**Background**

Rehabilitation clinics treat stroke and spinal patients who cannot yet stand. Walking practice takes two or three therapists to hold the patient and move the legs. The clinics need a lower limb exoskeleton in a wheeled walking frame, which holds the patient upright and steps the legs, in the air or over the floor, with one therapist in charge.

**Goals**

- Patients up to 100 kg, 1.60 to 1.85 m tall, with hips 350 to 400 mm wide. A patient may put the whole weight on one foot.
- Powered hips and knees: hip 95° flexion and 15° extension, knee 100° flexion, 40 steps a minute. Each leg moves a limb that counts as 5 kg at the foot, and briefly holds it out level.
- Weight relief from none to all, while the pelvis rises and falls 30 mm with each step.
- Start and finish seated, with the hip joint 600 mm above the floor. Lift until the feet are clear, in under a minute.
- Half an hour of cordless use from a 25.2 V battery.

**Constraints**

- Passes a door 1,000 mm wide and 2,000 mm high. At most 1,200 mm long when parked.
- At most 85 kg without the patient.
- Patient and therapist can each stop it (IEC 60204-1). If power fails, the patient stays held and can be let down by hand.
- 25 mm finger gaps where parts pass each other (ISO 13854).
- 150 machines a year. It is a premium clinical product: safety and fit come before cost.
- The maker is a small metalworking shop with a sewing room. At this number it cannot pay for moulds or dies. Its deburring drum takes no piece over 300 mm and no limp sheet.

The designer's answer:

**1. What the patient asks of the machine**

Thigh length is about 0.245 of stature, and knee to sole 0.285 plus 25 mm of shoe. The brief's patients therefore need thighs of 392 to 453 mm and shanks of 481 to 552 mm. I give 370 to 490 and 422 to 590.

Four loads size the structure:
- 1,000 N hanging at the hips
- 1,000 N on one foot plate under the ankle
- 500 N under the ball of the foot
- 880 N on the shin pad, which is the knee's 110 N m peak at a 125 mm lever

**2. Carry the patient from behind, not from above**

A gantry with a hoist must clear a 1.85 m patient, the lifted feet and a spreader. That puts it above the 2,000 mm door. Instead, a pelvis carriage slides on two rods beside the uprights, and the top beam ends at shoulder height. The hips hang 300 mm ahead of the rods, between casters 664 mm ahead and 210 mm behind.

Patient, carriage and hanging legs tip the carriage with about 375 N m, or 188 N m a side. A leg held level adds up to 97 N m (section 3), at worst all on its own side: 285 N m.
- Ball bushes 101 mm apart each take 285 / 0.101 = 2.8 kN, against 4 kN rated.
- Near the top, the 20 mm rod with its 10 mm bore sees about 222 N m / 736 mm³ = 302 MPa.
- An upright of 40 x 2 tube sees at most 285 N m / 2,160 mm³ = 132 MPa.

**3. The door sets the length of a drive**

At the widest setting the hip drives reach 344 mm from the middle. The handrails' inner faces stand at 384 mm, which leaves 40 mm, 15 more than the finger gap. With the casters turned crosswise the machine is 983 mm wide, 8 mm a side inside the door, so finger gap and door together let a drive grow by only 15 + 8 = 23 mm a side.

That rules out a multi-stage planetary gearbox. A size 25 strain wave set gives 100:1 in 21 mm of axis. With a frameless motor, the whole drive is 114 mm long.

| Axis | Needs, longest leg held level | Has |
|---|---|---|
| Hip | 5 kg x 1.08 m = 53 N m, plus 7.5 kg of machine at 0.6 m = 44; in all 97 | 110 peak, 47 rated |
| Knee | 5 kg x 0.59 m = 29 N m, plus about 12; in all 41 | 47 rated |

- **Motor:** 47 N m asks 0.67 N m at 70 % efficiency, and the motor gives 0.74.
- **Speed:** at 40 steps a minute the knee turns 22° in 0.19 s, or 117°/s. The drive gives 132°/s at 2,200 rpm.
- **Output bearing:** weight on one foot plate tips the hip bearing with 1,000 N x 114 mm = 114 N m. One crossed roller bearing takes this in 10 mm of width. Its static rating is to be confirmed with the supplier.

All four joints share their inside pieces, 600 sets a year. The pilots that centre the reducer are h6 in H7, but for the clamp ring's press fit in the housing, which is p6. Peel shims set the bearing clamp, so no bearing seat needs a tight depth. Milled hoods on the necks are the end stops.

**4. Legs that change length without twisting**

Each link is a 25 mm 7075 tube over a 19.8 mm steel tube. A sprung 5 mm pin sets the length in 12 mm steps, and a knob takes out the play.

The foot's centre lies 77.5 mm inside the shank tube. Standing on it bends the slotted inner shank tube to about 220 MPa. Tempered 42CrMo4 yields at 650 MPa or more, but fatigue at the slot and the pin holes has still to be worked out. Such a stress would be too much for aluminium that is loaded at every step.

The shin pad acts below the thigh's telescope. It twists it with 880 N x 105 mm = 92 N m, or 119 N m with the pad in its innermost hole. Two 5 x 5 x 32 keys carry this with about 112 MPa on their flanks in the inner tube. The shank's telescope lies below the pad, so it has only one dog screw; the twist from a foot on the floor is yet to be calculated for it.

Each thigh cuff is a 6 x 50 mm bow: in the larger, upper one 440 N x 83 mm gives 165 MPa between its screw holes. The ankle is passive. Two preloaded springs of 200 N at 20 mm keep the foot level up to 4 N m, so it does not drop in the swing.

**5. Lift and weight relief**

A Tr16 x 4 screw hangs from the top beam, so the load pulls it straight. Pushing from below would load it as a strut and need a cross member where the patient walks. At 5 N m and 35 % efficiency it lifts 2,750 N; patient, carriage and legs need 1,350 N.

The load can drive a run-in screw back, so the motor has a spring-applied brake. A safety nut follows the lift nut. A push-in handwheel on top lowers the patient without power.

Between nut and carriage are two springs, 11.6 N/mm together. Over 86 mm they take up 1,000 N, the whole patient. The 30 mm of each step come on top, so the springs have 117 mm clear of the buffers that end their travel. The height of the nut sets the relief. Springs half as stiff would hold it steadier, but need 172 + 30 = 202 mm.

**6. Width and harness**

A right- and left-hand screw moves both hips together. Ribs support the 16 mm guide shafts 142 mm from the cheeks, which keeps them near 115 MPa with the patient in the loops, and near 230 MPa with the whole weight on one foot plate.

Belts alone would slide up the trunk, so two padded leg loops carry the weight. At 45° each pulls 500 / cos 45° = 710 N, and its buckle holds 9 kN. The loops hang plumb over the hip axis, so the patient does not swing away from the joints.

**7. Power, stops and cables**

The amplifiers sit in the rear box, which keeps the drives short. Two cables serve each drive. They hang in a loop behind the carriage that is long enough for the whole stroke.

Stop buttons on the box and on the patient's belt each open two contactors in series, after a delay in which the amplifiers stop the legs. Relays then short the motor windings, so a raised leg sinks slowly.

**8. Making it at 150 a year**

- **Frame:** S235 tube, sawn or bent, coped and TIG welded. Base rails and uprights have 2 mm walls, the other tubes 1.5 mm.
- **Joints and clamps:** milled 6061, or 7075 for most pieces that the leg loads bend; the ankle tongue is 42CrMo4. Four sets a machine do not pay for a casting die.
- **Drive shafts, rings, sleeves on the leg tubes:** turned. Guide rods and width shafts are cut from hardened, chromed shafting.
- **Covers, shelf, box:** laser-cut and bent. They do not suit the drum, so their edges are broken by 0.3 mm and brushed. Holes for clinch nuts stay sharp.
- **Harness:** cut, bound and sewn.
- **Bought:** motors, reducers, bearings, lead screws, casters, buckles, amplifiers, battery.

**9. Assembly and service**

1. Weld and paint the frame; fit casters and guide rods.
2. Build the carriage from its middle outward and thread it on the rods; fit top bar, lift screw, nuts and motor, then the control box.
3. In each joint, mesh the reducer's cup in plain sight and put in the motor with its wave generator last.
4. Join the telescopes and hang the legs on the hip arms.
5. Fit harness and cables; zero the encoders with straight legs.

A drive's board and plugs are reached under its cap. Each of its two cables unplugs at the joint.

**10. Check against the brief**

| Target | Verdict |
|---|---|
| 100 kg, whole weight on one foot | With the leg near straight, the upright (132 of 235 MPa) and the inner shank tube (220 of 650) stay below yield, fatigue aside. Rods and width shafts wait for the core strength of their shafting, and the hip bearing for its rating, both to be confirmed. With the knee over 110 mm off the load's line, 1,000 N overcomes its 110 N m, and the loops must catch the patient; this and the proof load of the whole machine to be tested |
| 1.60 to 1.85 m | Met in leg lengths, and in lift height when standing: the hips rise to 1,038 mm, where the springs' hood is 28 mm under the top beam, and the longest legs with their foot plates need 453 + 552 + 10 = 1,015. That leaves 23 mm under level feet, to be checked with tall patients. Stepping in the air, the trailing toe needs up to 1,043, so uprights, rods and lift screw must become longer; fit of the harness to be tested |
| Hips 350 to 400 mm | Met between the drives: 313 to 453 between the guards' screw heads, 292 to 432 between the loop anchors; reach of the pelvic belt to be tested |
| Joint angles | Met joint by joint: hip 108° and 21°, knee 112° |
| 40 steps a minute | To be tested: the knee needs a mean of 117°/s in its fastest eighth of a step, against 132, and the hip about 45 N m |
| 5 kg limb, held level | Met: 97 of 110 N m |
| Relief, 30 mm rise and fall | Met only at the springs' nominal rate: none to all with the full 30 mm needs 1,000 / 11.6 + 30 = 116 mm of travel clear of the buffers, and the springs have 137 - 20 = 117. Springs 5 % soft need 121, so they must be ordered with no minus tolerance on their rate, or get more travel. With 73 mm clear, the buffers would stiffen the lower end from about 500 N of relief. The longer hood costs 44 mm of lift height |
| Seated hip at 600 mm | Met: down to 553 |
| Feet clear in a minute | Met: full stroke of 610 mm in 41 s |
| Half an hour cordless | To be tested: 252 Wh allows a mean of 500 W |
| Door | Met: 880 mm wide rolling straight, 983 with casters crosswise; 1.56 m high with the carriage up |
| 1,200 mm long | Met: 1,071 with casters turned outward |
| 85 kg | The pieces add up to about 75 kg. Inside the limit, to be weighed |
| Stops, power failure | Provided; stopping time to be tested |
| 25 mm finger gaps | Met only as drawn: sleeves pass the uprights, and handwheels the handrails, at 384 - 359 = 25 mm, and the hood passes the shelf at 51 - 26 = 25. Both gaps must grow by the welded frame's tolerance before release. With the rails over the middle of the casters the first would be 14, so each side of the frame stands 11 mm further out, and the casters sit on plates welded 11 mm off the rails' middle |
| Cost | Not costed |

Trade-offs still to be agreed with the clinics:
- Relief changes by about 350 N over a 30 mm rise.
- With the hip extended, a knee bent past 80° would reach the shelf, and at narrow widths one bent past about 32° the lift's covers. The controller shuts out such pairs of angles.
- Below about 342 mm between the loop anchors, the thigh bands of the two legs meet as they pass.
- The back plate needs the space behind the patient, so a seat with a backrest cannot stay there.

design.py (build123d, millimetres) builds the pieces and their assembly, and ends with product, the parts list, where each made piece names the folder of its shop programs. Its other words: bodies: what moves as one, the first standing still; joins: how the copies of a body hold; joints: a tree, each at 0 in the pose drawn; stops: copies that meet at the end of a range; couples: gears, screws, belts and cables; followers: pushed along until they touch; rolls: how it runs on the floor; springs: their two ends; cables: drawn only; order: each copy with the way it comes from, and how far; show: about six seconds of the product at work; along: threaded on before the wire is fixed; carries: the load of its use; yearly: how many are made in a year; spec: the ratings, loads, sizes and flows of such a product; drives: what moves each axis; tools: tool points with their payload; tolerances: datums, sizes and fits that matter, by piece. Part 1 of 5:

FILE: design.py
"""Gait trainer: two powered legs on a pelvis carriage that rises in a wheeled tube frame.

x is the patient's left, -y forward, z up. Of a mirrored pair the left piece is drawn.
"""
import functools
import math

from build123d import *


# ---------------------------------------------------------------- frame
TUBE_D, TUBE_WALL, TUBE_BEND = 40, 2, 60
BAR_D, BAR_BEND = 32, 50  # push bar and cross tubes
THIN_WALL = 1.5  # of all tubes but base rails and uprights
COPE_TUBE, COPE_BAR = 9, 14.5  # a coped end stops this far from the other tube's axis
FRAME_X = 404  # the lift's sleeves and handwheels pass uprights and handrails a finger's 25 away
BASE_Z, BASE_FRONT, BASE_REAR, RAIL_CAP = 145, -712, 262, 2
HANDRAIL_Z, HANDRAIL_Y, STEP_Z, STEP_Y = 817, -718, 615, -516
POST_Y, PUSH_Z, PUSH_Y = 210, 1248, 180
CROSS_YS = (70, 132)
CASTER_X, CASTER_YS = 393, (-664, POST_Y)  # further in than the rails, for the door
CASTER_PLATE, CASTER_PLATE_T = (76, 100), 6
CASTER_WINDOW, CASTER_WINDOW_X = (20, 62), 23  # on the inner side of the rail, which runs off the plate's middle
CASTER_HOLES = [(x, y) for x in (-28, 28) for y in (-40, 40)]
CASTER_Z = BASE_Z - TUBE_D / 2 - CASTER_PLATE_T
CASTER_TOP_T, WHEEL_D, WHEEL_W, TRAIL = 4, 75, 30, 30
BEAM_Z, BEAM_H, BEAM_L, BEAM_CORNER, BEAM_SHEET = 1297, 98, 858, 14, 1.5
TOP_BAR_L, TOP_BAR_W, TOP_BAR_H = 828, 45, 35
TOP_BAR_BORE, TOP_BAR_HOLES = 25, (62, 92, 122, 152, 182, 212, 270)  # lightening holes
BEAM_W = TOP_BAR_W + 2 * BEAM_SHEET + 0.6
BEAM_SCREW_X, BEAM_SCREW_Z = 364, 14
PLUG_HEAD, PLUG_SPIGOT = 6, 12
EDGE_BREAK = 0.3  # on pieces too large or too limp to tumble
ROD_D, ROD_X, ROD_Z, ROD_SEAT = 20, 340, 336, 10
ROD_SEAT_D = ROD_D + 0.8  # the rods take their spacing from the carriage before they are tightened
ROD_BORE, SHAFT_BORE = 10, 7  # hollow shafting
CLAMP_H, CLAMP_WALL, CLAMP_WEB, CLAMP_GAP = 52, 5, 11, 1
CLAMP_SCREWS = [(x, z) for x in (319, 367, 434) for z in (10, 42)]
SHELF_L, SHELF_W, SHELF_T, SHELF_LIP = 740, 190, 1.5, 30  # all that passes its front edge stays a finger's 25 away (ISO 13854)
SHELF_WINDOW_X, SHELF_WINDOWS = 98, [(-45, 175, 36), (36, 175, 64)]  # under the box: y, length and width
GROMMET_X, GROMMET_Y, GROMMET_BORE, GROMMET_HOLE = 292, sum(CROSS_YS) / 2, 19, 25
SHELF_Z = HANDRAIL_Z + BAR_D / 2

# ---------------------------------------------------------------- lift
LIFT_D, LIFT_LEAD, LIFT_STUB = 16, 4, 10  # Tr16x4
LIFT_BEARING = (12, 32, 16)  # 3201
MOUNT_L, MOUNT_W, MOUNT_H, MOUNT_SCREW_X = 92, 44, 26, 38
GEARBOX_H, GEARBOX_HOLES = 32, [(x, y) for x in (-22, 22) for y in (-14, 14)]
LIFT_MOTOR_END, LIFT_LEAD_X, LIFT_LEAD_HOLE, STOP_WASHER_T = -215, -240, 12, 5
# M12x1 barrels, each over a cheek. The end switch sees the carriage itself, so at any load it stops the hood 28 under the top bar.
LIFT_SENSORS, SENSOR_L = {"End switch": 298, "Height sensor": -298}, 50
LOWERING_Z, LOWERING_D, LOWERING_H = BEAM_Z + BEAM_H, 80, 26
LOWERING_FLANGE, LOWERING_SCREWS = 2.5, [(44, 14), (-44, -14)]
BRACKET_L, BRACKET_W, BRACKET_H, BRACKET_SEAT = 130, 46, 18, 2
BRACKET_BOSS, BRACKET_DROP, BRACKET_GAP = 54, 27, 28  # the nut sits low, under a well for the closed spiral cover; at the top a gap stays open
LIFT_NUT_D, LIFT_NUT_L, LIFT_NUT_RIM, LIFT_NUT_FLANGE, LIFT_NUT_PCD = 28, 44, 48, 12, 38
SAFETY_NUT_L, WEAR_GAP, NUT_DOG = 20, 2, 6  # the safety nut runs unloaded under the lift nut; the gap shows the wear
SPIRAL_D, SPIRAL_TIP, SPIRAL_WALL, SPIRAL_SHUT, SPIRAL_PILOT = 40, 26, 1.5, 52, 3  # spiral spring covers over the screw
BRACKET_WELL = SPIRAL_D + 0.5
STOP_SLEEVE_D, STOP_SLEEVE_WALL, SPIRAL_FOOT, SPIRAL_SEAT_D = 22, 2.5, 4, SPIRAL_TIP + 0.5
FLOAT_RANGE, FLOAT_X, FLOAT_BUSH = (-129, 8), 52, (12, 14, 25)  # the carriage rides on two springs under the nut bracket
FLOAT_BLOCK_L, FLOAT_BLOCK_H, FLOAT_SCREWS = 48, 26, [(x, z) for x in (-16, 16) for z in (7, 19)]
FLOAT_GUIDE_D, FLOAT_GUIDE_FOOT, FLOAT_BOSS = 34, 6, 4
BUFFER_D, BUFFER_L, BUFFER_ROOM = 26, 40, 29  # half of it stands out of the spring guide: 9 J each
HOOD_W, HOOD_REAR, HOOD_T, HOOD_FLANGE, HOOD_SCREW_X = 160, 26, 1, 18, 90
# 5.8 N/mm each: they carry carriage and legs 7 under the drawn place, and the patient too 93 under it; at the lower stop they see 865 MPa
FLOAT_SPRING_D, FLOAT_WIRE, FLOAT_SPRING_L, FLOAT_FREE, FLOAT_COILS = 46, 5, 244, 268, 16
FLOAT_GUIDE_H = FLOAT_SPRING_L + FLOAT_RANGE[0] - FLOAT_BOSS

# ---------------------------------------------------------------- pelvis carriage, about the height of its width screw
CARRIAGE_Z = 1077
SLEEVE_D, SLEEVE_L, LIFT_BUSH = 38, 154, (ROD_D, 32, 45)
CIRCLIP_D, CIRCLIP_T, CIRCLIP_GROOVE, BUSH_SINK = 33.7, 1.2, 1.3, 4  # DIN 472 for a 32 bore: each bush lies between its shoulder and a circlip
SLEEVE_SCREWS, SLEEVE_DOWELS = [(y, z) for y in (-11, 11) for z in (-26, 26)], (-54, 54)
CHEEK_X, CHEEK_T, CHEEK_H, CHEEK_FRONT = 286, 25, 136, -166
BACK_BEAM_Y, BACK_BEAM_T, BACK_BEAM_H, BACK_BEAM_SCREWS = -31, 12, 120, (-48, 0, 48)
HOOD_FRONT = BACK_BEAM_Y + BACK_BEAM_T / 2
BACK_BEAM_WINDOWS = [(-210, 0, 96, 84, 0), (0, 10, 220, 52, 2), (210, 0, 96, 84, 0)]  # middle, size and floor
FLOAT_Z = CARRIAGE_Z - BACK_BEAM_H / 2
BRACKET_Z = FLOAT_Z + FLOAT_BLOCK_H + FLOAT_RANGE[1]
LIFT_NUT_Z = BRACKET_Z - BRACKET_DROP + BRACKET_SEAT
SAFETY_NUT_Z = LIFT_NUT_Z - LIFT_NUT_L - WEAR_GAP - SAFETY_NUT_L
LIFT_DOWN, LIFT_UP = -410, BEAM_Z - BRACKET_Z - BRACKET_H - BRACKET_GAP  # at the bottom the hips are at a wheelchair user's height
LIFT_END_Z = SAFETY_NUT_Z + LIFT_DOWN - SPIRAL_SHUT - SPIRAL_PILOT - SPIRAL_FOOT
SPIRALS = {"Upper": (BRACKET_Z + BRACKET_H - BRACKET_DROP, BEAM_Z + SPIRAL_PILOT), "Lower": (LIFT_END_Z + SPIRAL_FOOT, SAFETY_NUT_Z)}
HOOD_SPAN = (-FLOAT_SPRING_L - 20, FLOAT_BLOCK_H + FLOAT_RANGE[1] - FLOAT_RANGE[0] + BRACKET_H + 1.5)  # from the back beam's lower edge
HOOD_SCREWS, HOOD_FRONT_SCREWS = (12, 108), (-20, -244)
FEET_CLEAR = {"lift": 70, "right hip": 39}  # with the right leg forward too, whose toe is the lowest as drawn
WIDTH_Y, WIDTH_D, WIDTH_LEAD = -130, 14, 3  # Tr14x3, right and left hand
WIDTH_BEARING = (10, 26, 8)  # 6000
SHAFT_D, SHAFT_ZS, SHAFT_SEAT = 16, (-42, 42), 10
WIDTH_BUSH = (SHAFT_D, 18, 25)
WIDTH_NUT_D, WIDTH_NUT_FLANGE, WIDTH_NUT_PCD = 22, 8, 32
BEARING_CAP, BEARING_CAP_T, BEARING_CAP_PCD = 64, 13, 66
HANDWHEEL_D, HANDWHEEL_X, HANDWHEEL_SCREW = 95, 325, 4.5
RIB_X, RIB_T, RIB_SCREWS = 138, 12, (-44, 44)
SLIDER_L, SLIDER_W, SLIDER_H = 52, 44, 116
SLIDER_SCREWS = [(y, z) for y in (-14, 14) for z in (-25, 25)]
SLIDER_DOWELS, DOWEL_SEAT = [(-15, -40), (-15, 40)], 8
HIP_ARM_T = 12
CLIP_BORE, CLIP_WALL, CLIP_W, CLIP_TAB, CLIP_REACH, ARM_CLIP_Y = 17, 2.5, 12, 1.6, 18, -161  # cable clips under back beam and hip arm
CLIP_DROP = CLIP_BORE / 2 + CLIP_WALL + 0.5
SAG_Z, RISER_Y = 648, 2  # the bottom of the cables' travelling loop, and where it rises behind the back beam

# ---------------------------------------------------------------- drive, along its axis from the face next to the patient
RATED_TORQUE, PEAK_TORQUE = 47, 110
NECK_D, NECK_Z, FLANGE_D, FLANGE_Z = 70, 22, 94, 36
HOUSING, HOUSING_ROUND, HOUSING_Z, HOUSING_END = 100, 122, 40, 92
CAP_D, CAP_END, CAP_FLOOR = 90, 114, 111
LINK_Z, YOKE_Z = 11, 27  # planes of the moving and of the fixed link
HUB_D, HUB_T, HUB_RECESS, HUB_PCD = 56, 20, 6, 24
STOP_RELIEF = 6  # the hood's inner corners clear the blend of the link arm's hub, so that each stop meets flat on flat
HUB_SCREWS, HUB_DOWELS = (0, 45, 135, 180, 225, 315), (90, 270)
FLANGE_PCD, FLANGE_SCREWS = 84, (15, 45, 135, 165, 195, 225, 315, 345)
GUARD_T, GUARD_PCD, GUARD_SCREWS = 2, 64, (25, 90, 155)
OUTPUT_BEARING, OUTPUT_BEARING_Z = (35, 60, 10), 27  # RB3510
SHIM, NIP = 0.5, 0.03  # each ring's shim is peeled to the measured gap plus the nip
PILOT_PLAY = 0.01  # h6 in H7, on all that centres the reducer
PILOT_GRIP = 0.04  # p6 in H7, of the clamp ring in the housing
OUTPUT_SEAL, CLAMP_RING_D, CLAMP_RING_END, CUP_ROOM = (42, 52, 4), 68, 43, 64
CUP_Z, CUP_PILOT, CUP_BOSS, CUP_PCD, CUP_SCREWS = 47, 20, 3, 30, range(0, 360, 40)  # strain wave set, size 25
SPLINE_D, SPLINE_Z, SPLINE_END, SPLINE_PCD, SPLINE_HOLES = 85, 57, 64, 75, range(0, 360, 30)
TIE_SCREWS = (30, 150, 210, 330)  # through motor and toothed ring
SPLINE_SCREWS, HEAD_ROOM = [angle for angle in SPLINE_HOLES if angle not in TIE_SCREWS], 3.3
WAVE_BORE, WAVE_Z, WAVE_END, KEY, KEY_L = 14, 56, 68, 5, 10  # DIN 6885 key
CASE_D, CASE_END, POCKET_D, O_RING_Z, SPIGOT_END = 82, 99, 88, 69, 72
STATOR_D, STATOR_Z, ROTOR_BORE, ROTOR_Z = 69, 80, 30, 80
STATOR_SEAT = STATOR_D + 0.05  # it also centres the end shield
ROTOR_BEARING, ROTOR_BEARING_ZS, ROTOR_SEAL = (15, 24, 5), (73, 94), (15, 21, 3)  # 6802
ROTOR_PLAY = 0.03  # case and shimmed end shield each stop one outer ring, and so take the wave generator's 90 N both ways
SHIELD_SCREWS, SHIELD_GAPS, CAP_SCREWS = (15, 195), (22.5, 157.5, 202.5, 337.5), (0, 120, 240)
ENCODER_D, ENCODER_Z, ENCODER_PCD, ENCODER_SCREWS, BOARD_T = 65, 106.5, 57, (30, 150, 270), 1.6
SENSOR_ROD_D, SENSOR_ROD_Z, SENSOR_ROD_END, SENSOR_ROD_LEAD = 4, 38, 102, 0.3
RING_MAGNET_Z, RING_TRACK, MAGNET_FACE, MAGNET_HUB = 99.2, 14, 104.6, (7, 5)
ROD_SEAL, ROTOR_SHAFT_Z = (SENSOR_ROD_D, 8, 2), WAVE_Z - 4
LEAD_SLOT, ENCODER_PLUG_Y, MOTOR_PLUG = 26, 20, (0, 37.5, 96)
PLUG_PLATE, PLUG_PLATE_T, PLUG_PLATE_Z = (64, 44), 5, 68
PLUG_PLATE_SCREWS = [(x, z) for x in (-27, 27) for z in (52, 84)]
SOCKET_XS, SOCKET_Z, SOCKET_FLANGE, PLUG_L = (-11, 11), 80, 3, 32
SOCKET_TAIL, WINDOW = 12, (42, 15)
VENT_D, VENTS = 6, [(x, z) for x in range(-24, 25, 12) for z in range(56, 87, 10)]
VENT_BLIND = 3  # the depth of those over the reducer
CAP_VENT_D, CAP_VENT_ANGLES, CAP_VENT_ZS = 2, range(140, 161, 5), (96, 100, 104, 108)

# ---------------------------------------------------------------- legs; sizes along a link run down from its upper joint
THIGH_X, HIP_Y, HIP_Z = 205, -300, 970
THIGH, SHANK, SOLE = 382, 480, 50
HIP_POSE, KNEE_POSE = {1: 26, -1: -13}, {1: 9, -1: 10}  # flexion of the left (1) and right (-1) leg
HIP_RANGE, KNEE_RANGE, ANKLE_RANGE = (-21, 108), (-2, 112), (-25, 15)
HIP_SWING = [-angle for angle in HIP_RANGE]
THIGH_RANGE, SHANK_RANGE, INDEX_PITCH, SIGHT_HOLE = (-12, 108), (-108, 60), 12, 3.6
INDEX_PIN, INDEX_STROKE, INDEX_THREAD = 5, 4, 10  # spring plunger M10x1
KEY_SLOT = 4.1  # for an ISO 4028 M6 dog
THIGH_KEY_L, THIGH_KEY_AT, KEYWAY_FLOOR, KEYWAY_PLAY = 32, 32, 7.2, 0.05
HANGER_W, HANGER_TOP = 50, 128
HANGER_SCREWS = [(u, v) for u in (-12, 12) for v in (72, 95, 118)]
HANGER_DOWELS = (72, 118)
HIP_ARM_X = THIGH_X - LINK_Z + FLANGE_Z
CLIP_X = HIP_ARM_X + HIP_ARM_T / 2
WIDTH_RANGE = (RIB_X + RIB_T / 2 - HIP_ARM_X + SLIDER_L, CHEEK_X - HIP_ARM_X - HIP_ARM_T - WIDTH_NUT_FLANGE)
YOKE_TOP, YOKE_FLOOR, YOKE_PIN = 72, 34, 42
ARM_W, ARM_END, ARM_FLOOR, ARM_PIN = 30, 92, 40, 50
OUTER_D, OUTER_BORE, INNER_D = 25, 20, 19.8
THIGH_BORE, SHANK_BORE, PIN_NOTCH = 10, 16, 5
LOCK_D, LOCK_L, LOCK_KEY, LOCK_INDEX = 35, 50, 8, 34
THIGH_LOCK, SHANK_LOCK, GUIDE_LIP = 195, 224, 3
COLLAR_D, COLLAR_H, KNOB_TURN = 33, 20, 50  # a collar sits on each lock sleeve, its knob turned from the front to the outside
THIGH_INNER, SHANK_INNER = (ARM_FLOOR + 1 - THIGH_RANGE[0], THIGH - YOKE_FLOOR), (ARM_FLOOR + 1 - SHANK_RANGE[0], SHANK - 18)
CABLE_WRAP, WRAP_W, WRAP_TURN, TIE_W = 104, 22, 90, 6
BIGHT_DROP, BIGHT_OUT, BIGHT_BACK, BIGHT_R = 210, 22, 24, 35  # the knee cables' slack, from the clip under the hip arm
CUFF_CLAMP_AT, CUFF_CLAMP_H, CUFF_CLAMP_W, CUFF_PINCH_Y = 144, 56, 30, 20
CUFF_PINCH_SCREWS, CUFF_RAIL_SCREWS, CUFF_RAIL_DOWELS, CUFF_SCREWS = (-14, 14), (-10, 10), (-21, 21), (-14, 14)
CUFF_Y, CUFF_RAIL, CUFF_RAIL_SPAN, CUFF_TILT = -20, (12, 20), (114, 330), 12
CUFFS = {"Upper": (214, 80), "Lower": (316, 73)}  # the band's place on the thigh, and its outer radius
CUFF_RISE, CUFF_AHEAD = 7, 4.5  # each bow sits high in its band and ahead of its screws, clear of knee and calf strap
CUFF_FLAT, CUFF_T, CUFF_H, BAND_W, BAND_T = 20, 6, 50, 72, 4  # 440 N bend a bow with 125 MPa, 165 between its screws
BAND_BUCKLE, FLAP_WRAP, FLAP_END, FLAP_CORNER = 48, 125, 62, 14  # degrees round the thigh to the buckle and to the flap's straight end
TAPE_W, TAPE_T = 5, 1  # the binding of cloth edges
GATE_Y, GATE_AT, GATE_SWING, GATE_PIN_D, GATE_PIN_SEAT = -32, 125, 80, 8, 36
SHIN_LOAD = round(1000 * PEAK_TORQUE / GATE_AT)  # N, the knee's peak torque against a spastic leg
KNUCKLE_D, KNUCKLE_H, KNUCKLE_TAB, KNUCKLE_L, KNUCKLE_SCREWS = 22, 24, 12, 36, (-19, -29)
LATCH_SPAN, LATCH_PLAY = 70, 0.4  # degrees of each of the two dogs
LATCH_BORE, LATCH_H, LATCH_GROOVE, GATE_LIFT = 9, 7.5, 1.5, 6.5
LATCH_ROOF = LATCH_H + 0.2 - KNUCKLE_H / 2
GATE_DOG = (5.5, 2.2)  # the point of an ISO 4028 M8x8
GATE_CLAMP_H, GATE_RING_H, GATE_LEVER_Y, SLIT = 36, 22, -20, 1.2
GATE_RING_AT = GATE_AT + KNUCKLE_H / 2 + GATE_CLAMP_H - GATE_RING_H / 2
GATE_ARM_BEND, GATE_NECK, GATE_PLATE, GATE_PLATE_T, PAD_SLIDER_T = 15, 22, (78, 54), 6, 6
GATE_ARM_T = GATE_PLATE_T + PAD_SLIDER_T
GATE_PLATE_SCREWS, GATE_KNOB_X, PAD_GUIDES = [(30, -19), (30, 19)], 8, [(-3, -19), (-3, 19)]
PAD_SLIDER_L, PAD_TRAVEL, PAD_PITCH, SHELL_SCREWS = 32, 30, 10, [(x, z) for x in (-11, 11) for z in (-9, 9)]
SHIN_X, SHIN_FRONT, SHIN_FLAT, SHIN_R = -89, -54, 32, 50  # the pad's outside, from the gate pin
PAD_H, PAD_T, PAD_DROP, PAD_CORNER, SHELL_H, SHELL_T, SHELL_DROP, STRAP_T = 200, 10, 15, 18, 144, 2, 9, 3
GATE_FRONT = SHIN_FRONT - SHELL_T - STRAP_T - PAD_SLIDER_T  # where the plate lies on arm and slider
CALF_FLAT, CALF_LAP, CALF_BUCKLE = 24, 65, 50  # the flap's lap to each side and the buckle's place are in degrees
ANKLE_PIN, ANKLE_BUSH, BUSH_FLANGE = 10, (10, 12, 9), (18, 1)
TONGUE_T, TONGUE_EYE, TONGUE_SPIGOT, TONGUE_PIN = 20, 20, 40, 42  # at the shortest setting the pin stays under the guide sleeve
FORK_W, FORK_WAIST, FORK_L, FORK_FLOOR, FORK_LEDGE = 35, 25, 68, -2, -14
FORK_GAP, FORK_SCREWS = TONGUE_T + 2 * BUSH_FLANGE[1] + 0.2, [(y, z) for y in (-7, 7) for z in (-21, -33)]
ROCKER_Y, ROCKER_TIP, TAPPET_D, TAPPET_HEAD, PLUG_M, PLUG_H = 20, 5, 8, 2.5, 18, 6
# 34 N/mm and 200 N each: the foot stays level up to 4 N m, and a turn of the plug adds 1 N m; a step works them from 420 to 810 MPa
SPRING_D, SPRING_WIRE, SPRING_L, SPRING_FREE, SPRING_COILS, SPRING_Y, SPRING_BORE = 16, 2.8, 43, 49, 8, 22, 16.5
FOOT_W, FOOT_T, FOOT_BEND, HEEL, TOE, TREAD_T = 130, 6, 9, 70, -200, 4
FOOT_FLANGE, FOOT_SCALLOP, SOLE_CORNER = (-160, 36), (-96, 44, 10), 30  # the scallop's place, length and depth
FORK_FOOT = -SOLE - FOOT_T
SPRING_TOP = FORK_FOOT + PLUG_H + SPRING_L
FOOT_STRAPS = {"Instep": (-48, 20, 52, 44), "Toe": (-140, 0, 0, 44)}  # place, lean, rise to the arch, width
STRAP_RIVET_Z, STRAP_RIVETS, STRAP_ARCH, FLAP_ARCH = -26, (-10, 10), 140, 155

# ---------------------------------------------------------------- harness
PATIENT_KG, LIMB_KG = 100, 5  # the limb as it weighs at the foot
BACK_Y, BACK_T, BACK_W, BACK_SPAN = -208, 4, 310, (1015, 1385)
BELT_Z, BELT_H, BELT_T, BELT_W, BELT_FRONT, BELT_FLAP = 1135, 112, 5, 336, -434, (185, 136)
CLAMP_BAR, CLAMP_BAR_SCREWS, BELT_BARS, BAR_PAD = (145, 5, 25), (-50, 0, 50), (-35, 35), (150, 44, 6)
CLOTH_GRIP = 4  # 5 of cloth is squeezed to the length of the spacers
LIP_L, LIP_LEAN, LIP_BEND = 54, 25, 14  # the back plate's lower end, which holds the pelvic belt
PELVIC_W, PELVIC_DEPTH, PELVIC_H, DOUBLER = 314, 222, 50, (170, 3)
# Two leg loops hang from the hip hangers, plumb over the hip axis: the patient pulls each with 710 N, its webbing with 420.
LOOP_SLOPE, LOOP_L, LOOP_R, LOOP_EYE, LOOP_PAD_W, LOOP_PAD_T = 45, 235, 85, 60, 70, 5
ANCHOR_RISE, ANCHOR_REACH, ANCHOR_T, ANCHOR_FOOT, ANCHOR_SCREWS = 80, 19, 14, 6, (-26, 26)
ANCHOR_NOSE, ANCHOR_SLOT, ANCHOR_BAR, ANCHOR_EDGE = (36, 34), 5, 8, 2
SHOULDER_SCREWS, SHOULDER_SPARES = (-50, -15), (-120, -85)  # the straps move down to the spare holes for a short patient
BACK_PAD, BACK_PAD_Z = (180, 170, 15), 1285
SHOULDER_X, SHOULDER_W, SHOULDER_T, SHOULDER_Z, SHOULDER_END = 125, 56, 5, 1372, 1276
SHOULDER_R, SHOULDER_TIP = (BACK_Y - BELT_FRONT) / 2, 22
WEBBING_W, WEBBING_T, SEWN_LAP = 25, 2, 40
BUCKLE_BAR, BUCKLE_T, SOCKET_L, BUCKLE_L = 4.2, 8, 36, 48  # from bar to bar
FOLD = (BUCKLE_BAR + WEBBING_T) / 2
COVER_Z, CHEST_X, CHEST_W, CHEST_DROP, CHEST_TAB = 1326, 102, 20, 105, 90
SIDE_SLOPE, SIDE_Z, SIDE_BENDS, SIDE_TAIL = 64, 1318, (20, 40), 100  # the strap under the arm takes in and lets out 110
EAR_W, EAR_BAR, EAR_SLOT = 40, 6, 4
PENDANT_Y = -345  # the patient's stop button, on the right of the belt

# ---------------------------------------------------------------- control box
BOX_Y, BOX_L, BOX_W, BOX_H, BOX_T, BOX_FOOT = 146, 470, 150, 80, 2, 20
TRAY_SCREWS = [(x, y) for x in (-215, 215) for y in (-30, 30)]
LID_SCREWS = [(x, y) for x in (-200, 200) for y in (-88, 88)]
VOLTS = 25.2
STANDOFF_D, STANDOFF_H, CLINCH_HOLE, BUMPER_D, BATTERY_PAD = 4.2, 8, 5.4, 8, 2  # the pad is 3 thick when free
BATTERY, BATTERY_Y, BATTERY_SCREW_X = (136, 68, 58), 30, 80
AMPLIFIERS, AMPLIFIER_HOLES = [(x, y) for x in (165, -165) for y in (-38, 30)], [(-32, -20), (32, 20)]
CONTACTORS, CONTACTOR_D, CONTACTOR_H, CONTACTOR_EARS = [(108, 45), (-108, 45)], 40, 50, [(-16, -20), (16, 20)]
POLE_D, POLE_H, POLE_Y = 10, 8, 10  # a contactor's two M5 studs, each with ring lug, nut and boot
RELAYS, RELAY, RELAY_EAR = [(106, 5.5), (-106, 5.5)], (35, 27, 36), 23
BOARD, BOARD_X, BOARD_Y = (110, 58), 60, -38
BOARD_HOLES = [(x, y) for x in (-50, 50) for y in (-24, 24)]
POWER_INLET, POWER_OUTLETS, LIFT_OUTLET, PRECHARGE_INLET = (0, 21), [(x, -22) for x in (36, 18, 0, -18)], (-36, -22), (35, 22)
CONTROL_PLUGS = {"supply": (-37, 22), "stop": (-20, 23), "coil 1": (-6, 23), "coil 2": (5, 23), "fan": (16, 23), "radio": (40, 7),
                 "precharge": (-37, -23), "pendant": (-22, -23), "mirror": (-4, -23), "inhibit": (22, -22), "CAN": (37, -22)}
GLANDS = [(y, z) for y in (-56, -30) for z in (26, 54)]  # hip motor, hip encoder, knee motor, knee encoder
LIFT_GLAND, PENDANT_GLAND = (-4, 54), (-4, 26)
BUNDLE = dict(zip([*GLANDS, PENDANT_GLAND], (216, 288, 144, 0, 72)))  # where each cable lies in the bundle, in degrees
FAN_Y, FAN_Z, FAN, FAN_PITCH = 34, 44, 40, 32  # 40 mm fan
STOP_BUTTON, SWITCH_X, JACK_X, FUSE_X, RADIO_X, PANEL_Z = (-165, 12), -165, -200, -135, 165, 54

# ---------------------------------------------------------------- metric screws
PITCH = {2.5: 0.45, 3: 0.5, 4: 0.7, 5: 0.8, 6: 1, 8: 1.25, 10: 1.5, 12: 1.75}
CLEARANCE = {2.5: 2.9, 3: 3.4, 4: 4.5, 5: 5.5, 6: 6.6, 8: 9, 10: 11, 12: 13.5}
COUNTERBORE = {3: 6, 4: 8, 5: 9.5, 6: 11, 8: 14}
CAP_HEAD = {2.5: (4.5, 2), 3: (5.5, 2.5), 4: (7, 3), 5: (8.5, 4), 6: (10, 5), 8: (13, 6), 10: (16, 8), 12: (18, 10)}  # ISO 4762: head, key
BUTTON_HEAD = {3: (5.7, 2), 4: (7.6, 2.5), 5: (9.5, 3), 6: (10.5, 4)}  # ISO 7380: head, key
X, Y, Z = Vector(1, 0, 0), Vector(0, 1, 0), Vector(0, 0, 1)
SIDES = {1: "left", -1: "right"}
CUT = Mode.SUBTRACT


# ================================================================ features
features = []


def piece(make):
    """Builds a piece once; it keeps the list of its holes, turned outlines and bends."""
    @functools.cache
    @functools.wraps(make)
    def built(*sizes):
        features.clear()
        part = make(*sizes)
        part.features = list(features)
        return part
    return built


def mirrored(left):
    """The right-hand twin of a piece."""
    with BuildPart() as part:
        add(left)
        mirror(about=Plane.YZ, mode=Mode.REPLACE)
    features[:] = [{**f, **{k: (-f[k][0], *f[k][1:]) for k in ("at", "way")}} for f in left.features]
    return part.part


def circle_of(pcd, angles, z=0):
    return [(pcd / 2 * math.cos(math.radians(a)), pcd / 2 * math.sin(math.radians(a)), z) for a in angles]


def square_of(pcd):
    return [spot[:2] for spot in circle_of(pcd, range(45, 360, 90))]


def block(xs, ys, zs, mode=Mode.ADD):
    with Locations((min(xs), min(ys), min(zs))):
        Box(*(abs(b - a) for a, b in (xs, ys, zs)), align=Align.MIN, mode=mode)


def rod(d, start, end, at=(0, 0, 0), way=Z, mode=Mode.ADD):
    add(Solid.make_cylinder(d / 2, end - start, Plane(Vector(at) + way * start, z_dir=way)), mode=mode)


def hexagon(flats, start, end, mode=Mode.ADD):
    with BuildSketch(Plane.XY.offset(start), mode=Mode.PRIVATE) as outline:
        RegularPolygon(flats / 2, 6, major_radius=False)
    extrude(outline.sketch, end - start, mode=mode)


def half_section(points):
    return Face(Wire.make_polygon([(r, 0, z) for r, z in points]))


def turned(start, outside, inside=(), edge=0.5):
    """A stepped round about z. Steps are (diameter, end), from start upward; outer corners are chamfered."""
    def stairs(steps):
        starts = [start, *(end for _, end in steps)]
        return [corner for (d, end), z in zip(steps, starts) for corner in (Vector(d / 2, z), Vector(d / 2, end))]
    corners = stairs(outside) + stairs(inside or [(0, outside[-1][1])])[::-1]
    outline = []
    for before, corner, after in zip(corners[-1:] + corners, corners, corners[1:] + corners[:1]):
        a, b = corner - before, after - corner
        size = min(edge, round(0.3 * min(a.length, b.length), 1))
        broken = size and corner.X > 0 and a.cross(b).Z > 0
        outline += [corner - a.normalized() * size, corner + b.normalized() * size] if broken else [corner]
    outline = [(round(p.X, 4), round(p.Y, 4)) for p in outline]
    revolve(half_section(outline), Axis.Z)
    features.append(dict(kind="turned", outline=outline))


def groove(d, start, width):
    revolve(half_section([(d / 2, start), (d, start), (d, start + width), (d / 2, start + width)]), Axis.Z, mode=CUT)
    features.append(dict(kind="groove", d=d, start=start, width=width))


def holes(kind, spots, way, d, depth, pilot=0, deep=0, mouth=0, counter=None, **more):
    """Holes of d by depth. A blind one goes on as its pilot drill to deep; mouth: a chamfer's diameter; counter: (d, depth)."""
    outline = [(0, 0), (d / 2, 0)]
    if mouth:
        outline = [(0, 0), (mouth / 2, 0), (d / 2, (mouth - d) / 2)]
    if counter:
        outline = [(0, 0), (counter[0] / 2, 0), (counter[0] / 2, counter[1]), (d / 2, counter[1])]
    outline += [(d / 2, depth)] + ([(pilot / 2, depth), (pilot / 2, deep), (0, deep + 0.3 * pilot)] if deep else [(0, depth)])
    cutter = Solid.revolve(half_section(outline), 360, Axis.Z)
    add([Plane(spot, z_dir=way) * cutter for spot in spots], mode=CUT)
    features.extend(dict(kind=kind, at=tuple(spot), way=tuple(way), d=d, depth=depth, pilot=pilot or d, deep=deep,
                         mouth=mouth, counter=counter, **more) for spot in spots)


def drilled(spots, way, d, depth, counter=None):
    holes("drill", spots, way, d, depth, counter=counter)


def spotted(spots, way, d, depth):
    """Blind holes that end in the drill's point."""
    holes("drill", spots, way, d, depth, d, depth)


def cleared(spots, way, m, depth, sink=0, countersunk=False):
    """Clearance holes for screws of size m, counterbored by sink or countersunk to ISO 10642."""
    holes("drill", spots, way, CLEARANCE[m], depth, mouth=2.24 * m * countersunk, counter=sink and (COUNTERBORE[m], sink))


def tapped(spots, way, m, depth, through=False, pitch=None):
    pitch = pitch or PITCH[m]
    holes("tap", spots, way, m, depth, round(m - pitch + 0.01, 1), 0 if through else depth + 2 * pitch, pitch=pitch)


def reamed(spots, way, d, depth, through=False, lead=0.3):
    holes("ream", spots, way, d, depth, round(d) - (0.2 if d <= 13 else 0.5), 0 if through else depth + 1, lead and d + 2 * lead)


def bored(spots, way, d, depth, lead=0.5):
    """H7 seats with a flat shoulder and a lead-in."""
    holes("bore", spots, way, d, depth, mouth=lead and d + 2 * lead)


def bent_tube(corners, d, radius):
    with BuildLine(mode=Mode.PRIVATE) as path:
        FilletPolyline(*corners, radius=radius)
    with BuildSketch(Plane(corners[0], z_dir=Vector(corners[1]) - Vector(corners[0])), mode=Mode.PRIVATE) as section:
        Circle(d / 2)
        Circle(d / 2 - THIN_WALL, mode=CUT)
    sweep(section.sketch, path.wire())
    features.append(dict(kind="tube", corners=corners, d=d, radius=radius))


def cope(at, way):
    """The saddle where a tube ends on a frame tube, whose axis runs through at."""
    holes("cope", [Vector(at) - way * (TUBE_D / 2 + 1)], way, TUBE_D, TUBE_D + 2)


def stations(start, heading, path):
    """Place and heading at each end of a path's parts: lengths, and bends (radius, degrees to the left)."""
    found = [(Vector(start), X.rotate(Axis.Z, heading))]
    for part in path:
        at, way = found[-1]
        if isinstance(part, tuple):
            arm = Z.cross(way) * math.copysign(*part)
            found.append((at + arm - arm.rotate(Axis.Z, part[1]), way.rotate(Axis.Z, part[1])))
        else:
            found.append((at + way * part, way))
    return found


def strip(plane, start, heading, path, thick, width, corners=(0, 0)):
    """Sheet or webbing along a middle line in the plane; corners: the radii at its first and last end."""
    marks = stations(start, heading, path)

    def line(shift):
        ends = [at + Z.cross(way) * shift for at, way in marks]
        return [Edge.make_tangent_arc(a, way, b) if isinstance(part, tuple) else Edge.make_line(a, b)
                for part, a, b, (_, way) in zip(path, ends, ends[1:], marks)]
    left, right, middle = line(thick / 2), line(-thick / 2), Wire(line(0))
    rim = Wire([*left, Edge.make_line(left[-1] @ 1, right[-1] @ 1), *right[::-1], Edge.make_line(right[0] @ 0, left[0] @ 0)])
    extrude(plane.offset(-width / 2) * Face(rim), width, dir=plane.z_dir)
    for end, radius in enumerate(corners):
        if radius:
            share = abs(end - radius / 2 / middle.length)
            outward = middle % share * (1 if end else -1)
            spare = 0.2 if isinstance(path[-end], tuple) or path[-end] < radius else 0  # where the corner lies in a bend
            with BuildSketch(Plane(middle @ share, x_dir=outward, z_dir=outward.cross(Z)), mode=Mode.PRIVATE) as waste:
                with Locations((radius / 4, 0)):
                    Rectangle(1.5 * radius, width + 2)
                with Locations((radius / 2 - width, 0)):
                    RectangleRounded(2 * width + spare, width + spare, radius, mode=CUT)
            extrude(plane * waste.sketch, thick + 2, both=True, mode=CUT)
    features.append(dict(kind="strip", plane=plane, start=start, heading=heading, path=path, thick=thick))


def break_edges(sheet, thick):
    """Chamfers a sheet's outline, windows and cable holes on both its sides. Fasteners' holes stay sharp, as clinching needs."""
    def across(edge):
        return edge.geom_type == GeomType.LINE and abs(edge.length - thick) < 0.001
    skins = [face for face in sheet.faces() if not any(map(across, face.edges()))]
    rims = [edge for face in skins for rim in face.wires() if rim.length > math.pi * CLEARANCE[8] for edge in rim.edges()]
    features.append(dict(kind="broken", as_cut=sheet))
    chamfer([edge for edge in rims if rims.count(edge) == 1], EDGE_BREAK)


def folded(plane, at, heading, back, ahead, width=WEBBING_W):
    """Webbing that runs two ways from a place: ahead along the heading, and back against it."""
    start, way = stations(at, heading + 180, back)[-1]
    path = [(part[0], -part[1]) if isinstance(part, tuple) else part for part in back[::-1]] + ahead
    strip(plane, (start.X, start.Y), math.degrees(math.atan2(-way.Y, -way.X)), path, WEBBING_T, width)


def sewn_eye(turn, bar=BUCKLE_BAR, lean=20):
    """The path of webbing round a bar to the left (1) or right (-1), until it lies on itself to be box-stitched."""
    radius, angle = (bar + WEBBING_T) / 2, math.radians(lean)
    return [(radius, turn * (180 + lean)), (2 * radius * math.cos(angle) - WEBBING_T - 0.1) / math.sin(angle), (radius, -turn * lean)]


def binding(plane, start, heading, path, width, corners, open_end=False):
    """The tape round the edge of a strip; only its outer face is drawn"""
    def less(part):
        return (part[0], part[1] - math.copysign(math.degrees(TAPE_W / part[0]), part[1])) if isinstance(part, tuple) else part - TAPE_W
    first = path[0]
    *inner, last = less(first), *path[1:]
    at, way = stations(start, heading, [(first[0], first[1] - less(first)[1]) if isinstance(first, tuple) else TAPE_W])[-1]
    strip(plane, start, heading, path, TAPE_T, width, corners)
    with BuildPart(mode=Mode.PRIVATE) as field:
        strip(plane, (at.X, at.Y), math.degrees(math.atan2(way.Y, way.X)), [*inner, last if open_end else less(last)], 3 * TAPE_T, width - 2 * TAPE_W,
              [max(corner - TAPE_W, 0) for corner in corners])
    add(field.part, mode=CUT)


# ================================================================ frame
@piece
def make_base_rail():
    with BuildPart() as part:
        rod(TUBE_D, BASE_FRONT, BASE_REAR, way=Y)
        rod(TUBE_D - 2 * TUBE_WALL, BASE_FRONT, BASE_REAR, way=Y, mode=CUT)
        drilled([(0, y, TUBE_D / 2) for y in (STEP_Y, 0, POST_Y)], -Z, 5, 4)  # weld vents
        drilled([(0, STEP_Y / 2, -TUBE_D / 2)], Z, 5, 4)
    return part.part


@piece
def make_rail_cap():
    with BuildPart() as part:
        rod(TUBE_D, 0, RAIL_CAP)  # flush with the tube, whose sawn edge it covers
    return part.part


@piece
def make_upright():
    top = BEAM_Z - PLUG_HEAD - BASE_Z
    with BuildPart() as part:
        rod(TUBE_D, COPE_TUBE, top)
        rod(TUBE_D - 2 * TUBE_WALL, COPE_TUBE, top, mode=CUT)
        cope((0, 0, 0), Y)
    return part.part


@piece
def make_upright_plug():
    with BuildPart() as part:
        turned(-PLUG_SPIGOT, [(TUBE_D - 2 * TUBE_WALL - 0.3, 0), (TUBE_D - 1, PLUG_HEAD)])
        tapped([(0, 0, PLUG_HEAD)], -Z, 10, PLUG_HEAD + PLUG_SPIGOT, through=True)
    return part.part


@piece
def make_handrail():
    top, step = HANDRAIL_Z - BASE_Z, STEP_Z - BASE_Z
    with BuildPart() as part:
        bent_tube([(0, -COPE_TUBE, top), (0, HANDRAIL_Y, top), (0, HANDRAIL_Y, step), (0, STEP_Y, step), (0, STEP_Y, COPE_TUBE)],
                  TUBE_D, TUBE_BEND)
        cope((0, 0, top), -Z)
        cope((0, STEP_Y, 0), Y)
    return part.part


@piece
def make_rear_post():
    top = HANDRAIL_Z - BASE_Z
    with BuildPart() as part:
        bent_tube([(0, COPE_TUBE, top), (0, POST_Y, top), (0, POST_Y, COPE_TUBE)], TUBE_D, TUBE_BEND)
        cope((0, 0, top), -Z)
        cope((0, POST_Y, 0), Y)
    return part.part


@piece
def make_push_bar():
    with BuildPart() as part:
        bent_tube([(FRAME_X, COPE_BAR, 0), (FRAME_X, PUSH_Y, 0), (-FRAME_X, PUSH_Y, 0), (-FRAME_X, COPE_BAR, 0)], BAR_D, BAR_BEND)
        for side in SIDES:
            cope((side * FRAME_X, 0, 0), -Z)
    return part.part


@piece
def make_cross_tube():
    end = FRAME_X - COPE_BAR
    with BuildPart() as part:
        rod(BAR_D, -end, end, way=X)
        rod(BAR_D - 2 * THIN_WALL, -end, end, way=X, mode=CUT)
        for side in SIDES:
            cope((side * FRAME_X, 0, 0), Y)
    return part.part


@piece
def make_caster_plate():
    with BuildPart() as part:
        with BuildSketch():
            RectangleRounded(*CASTER_PLATE, 6)
            with Locations((-CASTER_WINDOW_X, 0)):
                RectangleRounded(*CASTER_WINDOW, 8, mode=CUT)
        extrude(amount=CASTER_PLATE_T)
        tapped([(x, y, 0) for x, y in CASTER_HOLES], Z, 6, CASTER_PLATE_T, through=True)
    return part.part


@piece
def make_shelf():
    bend = (1.5 * SHELF_T, 90)
    lip = SHELF_LIP - 2 * SHELF_T
    with BuildPart() as part:
        strip(Plane.XZ, ((SHELF_T - SHELF_L) / 2, SHELF_LIP), -90, [lip, bend, SHELF_L - 4 * SHELF_T, bend, lip], SHELF_T, SHELF_W, (6, 6))
        with BuildSketch():
            for y, long, wide in SHELF_WINDOWS:
                with Locations([(side * SHELF_WINDOW_X, y) for side in SIDES]):
                    RectangleRounded(long, wide, 10)
        extrude(amount=SHELF_T, mode=CUT)
        drilled([(side * GROMMET_X, GROMMET_Y - BOX_Y, SHELF_T) for side in SIDES], -Z, GROMMET_HOLE, SHELF_T)
        drilled([(x, y, SHELF_T) for x, y in TRAY_SCREWS + LID_SCREWS], -Z, CLINCH_HOLE, SHELF_T)
        break_edges(part.part, SHELF_T)
    return part.part


@piece
def make_top_bar():
    with BuildPart() as part:
        Box(TOP_BAR_L, TOP_BAR_W, TOP_BAR_H, align=(Align.CENTER, Align.CENTER, Align.MIN))
        cleared([(side * FRAME_X, 0, TOP_BAR_H) for side in SIDES], -Z, 10, TOP_BAR_H)
        drilled([(side * ROD_X, 0, 0) for side in SIDES], Z, CLEARANCE[12], TOP_BAR_H, counter=(ROD_SEAT_D, ROD_SEAT))
        drilled([(0, 0, 0)], Z, LIFT_D + 3, TOP_BAR_H, counter=(SPIRAL_SEAT_D, SPIRAL_PILOT))
        drilled([(side * x, -TOP_BAR_W / 2, TOP_BAR_H / 2) for side in SIDES for x in TOP_BAR_HOLES], Y, TOP_BAR_BORE, TOP_BAR_W)
        drilled([(LIFT_LEAD_X, 0, TOP_BAR_H)], -Z, LIFT_LEAD_HOLE, TOP_BAR_H)
        tapped([(x, 0, TOP_BAR_H) for x in LIFT_SENSORS.values()], -Z, 12, TOP_BAR_H, through=True, pitch=1)
        tapped([(side * MOUNT_SCREW_X, 0, TOP_BAR_H) for side in SIDES], -Z, 6, 14)
        for face in (-1, 1):
            tapped([(side * BEAM_SCREW_X, face * TOP_BAR_W / 2, BEAM_SCREW_Z) for side in SIDES], Y * -face, 5, 11)
    return part.part


@piece
def make_beam_panel():
    corner, end, high = (BEAM_CORNER - BEAM_SHEET / 2, 90), BEAM_W / 2 - BEAM_CORNER, BEAM_H - BEAM_SHEET
    with BuildPart() as part:
        strip(Plane.XY.offset(high / 2), ((BEAM_SHEET - BEAM_L) / 2, 0), -90, [end, corner, BEAM_L - 2 * BEAM_CORNER, corner, end],
              BEAM_SHEET, high)
        cleared([(side * BEAM_SCREW_X, -BEAM_W / 2, BEAM_SCREW_Z) for side in SIDES], Y, 5, BEAM_SHEET)
        break_edges(part.part, BEAM_SHEET)
    return part.part


@piece
def make_beam_lid():
    with BuildPart() as part:
        with BuildSketch():
            RectangleRounded(BEAM_L, BEAM_W, BEAM_CORNER)
        extrude(amount=BEAM_SHEET)
        drilled([(0, 0, 0)], Z, LIFT_STUB + 3, BEAM_SHEET)
        drilled([(x, y, 0) for x, y in LOWERING_SCREWS], Z, CLINCH_HOLE, BEAM_SHEET)
        break_edges(part.part, BEAM_SHEET)
    return part.part


@piece
def make_guide_rod():
    length = BEAM_Z + ROD_SEAT - ROD_Z
    with BuildPart() as part:
        rod(ROD_D, 0, length)
        rod(ROD_BORE, 0, length, mode=CUT)
        tapped([(0, 0, length)], -Z, 12, 19)
    return part.part


def rod_clamp_half():
    """The half of the clamp between guide rod and upright that lies toward -y."""
    seats = [(ROD_X - FRAME_X, ROD_D), (0, TUBE_D)]
    xs = [x - FRAME_X for x, _ in CLAMP_SCREWS]
    block((min(xs) - 6, max(xs) + 6), (-CLAMP_WEB, 0), (0, CLAMP_H))
    for x, d in seats:
        rod(d + 2 * CLAMP_WALL, 0, CLAMP_H, (x, 0, 0))
    split(bisect_by=Plane.XZ.offset(CLAMP_GAP))
    fillet(edges().filter_by(Axis.Z).filter_by_position(Axis.Y, -CLAMP_WEB - 0.1, -CLAMP_WEB + 0.1).sort_by(Axis.X)[1:-1], 4.2)
    for x, d in seats:
        rod(d, 0, CLAMP_H, (x, 0, 0), mode=CUT)
    return [(x - FRAME_X, -CLAMP_WEB, z) for x, z in CLAMP_SCREWS]


@piece
def make_front_rod_clamp():
    with BuildPart() as part:
        spots = rod_clamp_half()
        cleared([(x, y - 3, z) for x, y, z in spots], Y, 4, CLAMP_WEB + 3 - CLAMP_GAP, sink=5)
    return part.part


@piece
def make_rear_rod_clamp():
    with BuildPart() as part:
        spots = rod_clamp_half()
        tapped([(x, -CLAMP_GAP, z) for x, _, z in spots], -Y, 4, CLAMP_WEB - CLAMP_GAP, through=True)
    return part.part


@piece
def make_lift_mount():
    with BuildPart() as part:
        with BuildSketch():
            RectangleRounded(MOUNT_L, MOUNT_W, 5)
        extrude(amount=MOUNT_H)
        bored([(0, 0, 0)], Z, *LIFT_BEARING[1:])
        bored([(0, 0, LIFT_BEARING[2])], Z, 26, MOUNT_H - LIFT_BEARING[2], lead=0)
        cleared([(side * MOUNT_SCREW_X, 0, MOUNT_H) for side in SIDES], -Z, 6, MOUNT_H, sink=7)
        tapped([(x, y, MOUNT_H) for x, y in GEARBOX_HOLES], -Z, 4, 10)
    return part.part

# ================================================================ pelvis carriage
@piece
def make_slide_sleeve():
    foot = CHEEK_X + CHEEK_T - ROD_X
    with BuildPart() as part:
        with BuildSketch():
            Circle(SLEEVE_D / 2)
            Rectangle(-foot, SLEEVE_D, align=(Align.MAX, Align.CENTER))
        extrude(amount=SLEEVE_L / 2, both=True)
        for end in (-1, 1):
            drilled([(0, 0, end * SLEEVE_L / 2)], Z * -end, ROD_D + 1, SLEEVE_L / 2)
            bored([(0, 0, end * SLEEVE_L / 2)], Z * -end, LIFT_BUSH[1], LIFT_BUSH[2] + BUSH_SINK)
            rod(CIRCLIP_D, BUSH_SINK - CIRCLIP_GROOVE, BUSH_SINK, (0, 0, end * SLEEVE_L / 2), Z * -end, CUT)
        tapped([(foot, y, z) for y, z in SLEEVE_SCREWS], X, 6, 14)
        reamed([(foot, 0, z) for z in SLEEVE_DOWELS], X, 5.98, DOWEL_SEAT)
    return part.part


@piece
def make_cheek():
    with BuildPart() as part:
        block((0, CHEEK_T), (CHEEK_FRONT, SLEEVE_D / 2), (-CHEEK_H / 2, CHEEK_H / 2))
        fillet(part.edges().filter_by(Axis.X).group_by(Axis.Y)[0], 25)
        with BuildSketch(Plane.YZ):  # lightening pocket
            with Locations((-71, 0)):
                RectangleRounded(58, CHEEK_H - 20, 10)
        extrude(amount=CHEEK_T - 3, mode=CUT)
        drilled([(CHEEK_T, WIDTH_Y, 0)], -X, 20, CHEEK_T)
        bored([(CHEEK_T, WIDTH_Y, 0)], -X, WIDTH_BEARING[1], WIDTH_BEARING[2] - 2)
        bored([(0, WIDTH_Y, z) for z in SHAFT_ZS], X, SHAFT_D + 0.02, SHAFT_SEAT)
        cleared([(CHEEK_T, WIDTH_Y, z) for z in SHAFT_ZS], -X, 8, CHEEK_T, sink=9)
        cleared([(CHEEK_T, BACK_BEAM_Y, z) for z in BACK_BEAM_SCREWS], -X, 6, CHEEK_T, sink=7)
        cleared([(0, y, z) for y, z in SLEEVE_SCREWS], X, 6, CHEEK_T, sink=7)
        reamed([(CHEEK_T, 0, z) for z in SLEEVE_DOWELS], -X, 6.02, CHEEK_T, through=True)
        tapped([(CHEEK_T, WIDTH_Y + y, z) for y, z in square_of(BEARING_CAP_PCD)], -X, 4, 10)
    return part.part


@piece
def make_bearing_cap():
    with BuildPart() as part:
        with BuildSketch():
            RectangleRounded(BEARING_CAP, BEARING_CAP, 4)
        extrude(amount=BEARING_CAP_T)
        drilled([(0, 0, 0)], Z, 20, BEARING_CAP_T)
        bored([(0, 0, 0)], Z, WIDTH_BEARING[1] + 0.05, 2)
        cleared([(x, y, BEARING_CAP_T) for x, y in square_of(BEARING_CAP_PCD)], -Z, 4, BEARING_CAP_T, sink=5)
    return part.part


@piece
def make_handwheel():
    with BuildPart() as part:
        turned(0, [(26, 8), (HANDWHEEL_D, 34)], [(0, 16), (HANDWHEEL_D - 22, 34)], edge=2)
        reamed([(0, 0, 0)], Z, WIDTH_BEARING[0] + 0.03, 16, through=True, lead=0.5)
        with BuildSketch(Plane.XY.offset(8)):  # windows between three spokes
            Circle(HANDWHEEL_D / 2 - 13)
            Circle(15, mode=CUT)
            with PolarLocations(HANDWHEEL_D / 4, 3):
                Rectangle(HANDWHEEL_D / 2, 12, mode=CUT)
            fillet(vertices(), 5)
        extrude(amount=8, mode=CUT)
        tapped([(0, 13, HANDWHEEL_SCREW)], -Y, 4, 9, through=True)
    return part.part


def float_screws():
    return [(side * FLOAT_X + x, z - BACK_BEAM_H / 2) for side in SIDES for x, z in FLOAT_SCREWS]


def hood_screws(heights):
    return [(side * HOOD_SCREW_X, z) for side in SIDES for z in heights]


@piece
def make_back_beam():
    with BuildPart() as part:
        Box(2 * CHEEK_X, BACK_BEAM_T, BACK_BEAM_H)
        for side in SIDES:
            tapped([(side * CHEEK_X, 0, z) for z in BACK_BEAM_SCREWS], X * -side, 6, 14)
        for x, z, long, high, floor in BACK_BEAM_WINDOWS:  # the middle one keeps a floor, which shuts the float's hood
            with BuildSketch(Plane.XZ.offset(-BACK_BEAM_T / 2)):
                with Locations((x, z)):
                    RectangleRounded(long, high, 16)
            extrude(amount=BACK_BEAM_T - floor, mode=CUT)
        tapped([(x, BACK_BEAM_T / 2, z - BACK_BEAM_H / 2) for x, z in hood_screws(HOOD_SCREWS)], -Y, 4, BACK_BEAM_T, through=True)
        tapped([(side * CLIP_X, 0, -BACK_BEAM_H / 2) for side in SIDES], Z, 5, 10)
        spots = float_screws() + [(side * RIB_X, z) for side in SIDES for z in RIB_SCREWS]
        cleared([(x, BACK_BEAM_T / 2, z) for x, z in spots], -Y, 6, BACK_BEAM_T)
    return part.part


@piece
def make_nut_bracket():
    seat, well = BRACKET_SEAT - BRACKET_DROP, BRACKET_H - BRACKET_DROP
    with BuildPart() as part:
        with BuildSketch():
            RectangleRounded(BRACKET_L, BRACKET_W, 15)
        extrude(amount=BRACKET_H)
        with BuildSketch():
            RectangleRounded(BRACKET_BOSS, BRACKET_W, 10)
        extrude(amount=-BRACKET_DROP)
        rod(LIFT_NUT_RIM + 0.1, -BRACKET_DROP, seat, mode=CUT)
        rod(BRACKET_WELL, well, BRACKET_H, mode=CUT)
        bored([(0, 0, seat)], Z, STOP_SLEEVE_D + 0.1, well - seat)
        tapped([(x, y, seat) for x, y in square_of(LIFT_NUT_PCD)], Z, 5, 10)
        bored([(side * FLOAT_X, 0, 0) for side in SIDES], Z, FLOAT_BUSH[0] + 0.05, BRACKET_SEAT, lead=0.3)
        cleared([(side * FLOAT_X, 0, BRACKET_H) for side in SIDES], -Z, 6, BRACKET_H - BRACKET_SEAT, sink=7)
    return part.part


@piece
def make_stop_sleeve():
    """The lift's upper stop, inside the spiral cover."""
    length = BEAM_Z + SPIRAL_PILOT - LIFT_UP - LIFT_NUT_Z
    with BuildPart() as part:
        rod(STOP_SLEEVE_D, 0, length)
        rod(STOP_SLEEVE_D - 2 * STOP_SLEEVE_WALL, 0, length, mode=CUT)
    return part.part


@piece
def make_spiral_seat():
    """The screw's end turns in it. It carries the lower spiral cover, and its top is the lift's lower stop."""
    top = SPIRAL_FOOT + SPIRAL_SHUT
    with BuildPart() as part:
        turned(0, [(SPIRAL_D + 2, SPIRAL_FOOT), (SPIRAL_D - 2 * SPIRAL_WALL - 0.5, SPIRAL_FOOT + SPIRAL_PILOT), (SPIRAL_TIP - 2 * SPIRAL_WALL - 0.5, top)])
        drilled([(0, 0, top)], -Z, LIFT_D + 0.5, top)
    return part.part


@piece
def make_float_hood():
    """With its lid and front it shuts in the nut bracket, the float's gap and both springs."""
    (low, high), radius = HOOD_SPAN, 1.5 * HOOD_T
    side = [HOOD_FLANGE - HOOD_T, (radius, 90), HOOD_REAR - HOOD_FRONT - 4 * HOOD_T, (radius, -90)]
    with BuildPart() as part:
        strip(Plane.XY.offset((low + high) / 2), (-HOOD_W / 2 - HOOD_FLANGE, HOOD_FRONT + HOOD_T / 2), 0,
              [*side, HOOD_W - 4 * HOOD_T, *side[::-1]], HOOD_T, high - low, (6, 6))
        cleared([(x, HOOD_FRONT, z) for x, z in hood_screws(HOOD_SCREWS)], Y, 4, HOOD_T)
        drilled([(x, HOOD_FRONT, z) for x, z in hood_screws(HOOD_FRONT_SCREWS)], Y, CLINCH_HOLE, HOOD_T)
        break_edges(part.part, HOOD_T)
    return part.part


@piece
def make_hood_lid():
    top, radius = HOOD_SPAN[1], 1.5 * HOOD_T
    with BuildPart() as part:
        strip(Plane.YZ, (HOOD_REAR, top + HOOD_T / 2), 180, [HOOD_REAR - BACK_BEAM_Y - 2 * radius, (radius, 90), top - BACK_BEAM_H - radius],
              HOOD_T, HOOD_W, (2, 2))
        drilled([(0, 0, top)], Z, SPIRAL_D + 2, HOOD_T)
        break_edges(part.part, HOOD_T)
    return part.part


@piece
def make_hood_front():
    with BuildPart() as part:
        with BuildSketch(Plane.XZ.offset(-HOOD_FRONT)):
            with Locations((0, HOOD_SPAN[0] / 2)):
                RectangleRounded(HOOD_W + 2 * HOOD_FLANGE, -HOOD_SPAN[0] - 1, 6)
        extrude(amount=HOOD_T)
        cleared([(x, HOOD_FRONT, z) for x, z in hood_screws(HOOD_FRONT_SCREWS)], -Y, 4, HOOD_T)
        break_edges(part.part, HOOD_T)
    return part.part


@piece
def make_float_block():
    with BuildPart() as part:
        block((-FLOAT_BLOCK_L / 2, FLOAT_BLOCK_L / 2), (HOOD_FRONT, FLOAT_BLOCK_L / 2), (0, FLOAT_BLOCK_H))
        fillet(part.edges().filter_by(Axis.Z).group_by(Axis.Y)[-1], 20)
        rod(FLOAT_GUIDE_D, -FLOAT_BOSS, 0)
        reamed([(0, 0, FLOAT_BLOCK_H)], -Z, FLOAT_BUSH[1], FLOAT_BLOCK_H + FLOAT_BOSS, through=True, lead=0.5)
        tapped([(x, HOOD_FRONT, z) for x, z in FLOAT_SCREWS], Y, 6, 15)
    return part.part


@piece
def make_float_rod():
    low, high = -FLOAT_SPRING_L - FLOAT_GUIDE_FOOT, BRACKET_Z + BRACKET_SEAT - FLOAT_Z
    with BuildPart() as part:
        rod(FLOAT_BUSH[0], low, high)
        for end, way in ((low, Z), (high, -Z)):
            tapped([(0, 0, end)], way, 6, 13)
    return part.part


@piece
def make_spring_guide():
    """The lower seat of a float spring. Its top holds the buffer, and is the float's lower stop."""
    with BuildPart() as part:
        turned(-FLOAT_GUIDE_FOOT, [(FLOAT_SPRING_D, 0), (FLOAT_GUIDE_D, FLOAT_GUIDE_H)], edge=0.5)
        drilled([(0, 0, FLOAT_GUIDE_H)], -Z, FLOAT_BUSH[0] + 0.2, FLOAT_GUIDE_H + FLOAT_GUIDE_FOOT, counter=(BUFFER_ROOM, BUFFER_L / 2))
    return part.part


@piece
def make_float_spring():
    with BuildPart() as part:
        turned(0, [(FLOAT_SPRING_D, FLOAT_SPRING_L)], [(FLOAT_SPRING_D - 2 * FLOAT_WIRE, FLOAT_SPRING_L)], edge=0)
    return part.part


@piece
def make_back_rib():
    front, rear = BACK_Y + BACK_T, BACK_BEAM_Y - BACK_BEAM_T / 2
    with BuildPart() as part:
        block((-RIB_T / 2, RIB_T / 2), (front, rear), (-SLIDER_H / 2, SLIDER_H / 2))
        with BuildSketch(Plane.YZ):
            with Locations((WIDTH_Y - 40, 0), (WIDTH_Y + 50, 0)):
                RectangleRounded(44, 72, 12)
        extrude(amount=RIB_T, both=True, mode=CUT)
        drilled([(RIB_T / 2, WIDTH_Y, 0)], -X, WIDTH_D + 2, RIB_T)
        bored([(RIB_T / 2, WIDTH_Y, z) for z in SHAFT_ZS], -X, SHAFT_D + 0.05, RIB_T)
        tapped([(0, rear, z) for z in RIB_SCREWS], -Y, 6, 15)
        tapped([(0, front, z) for z in RIB_SCREWS], Y, 6, 15)
    return part.part
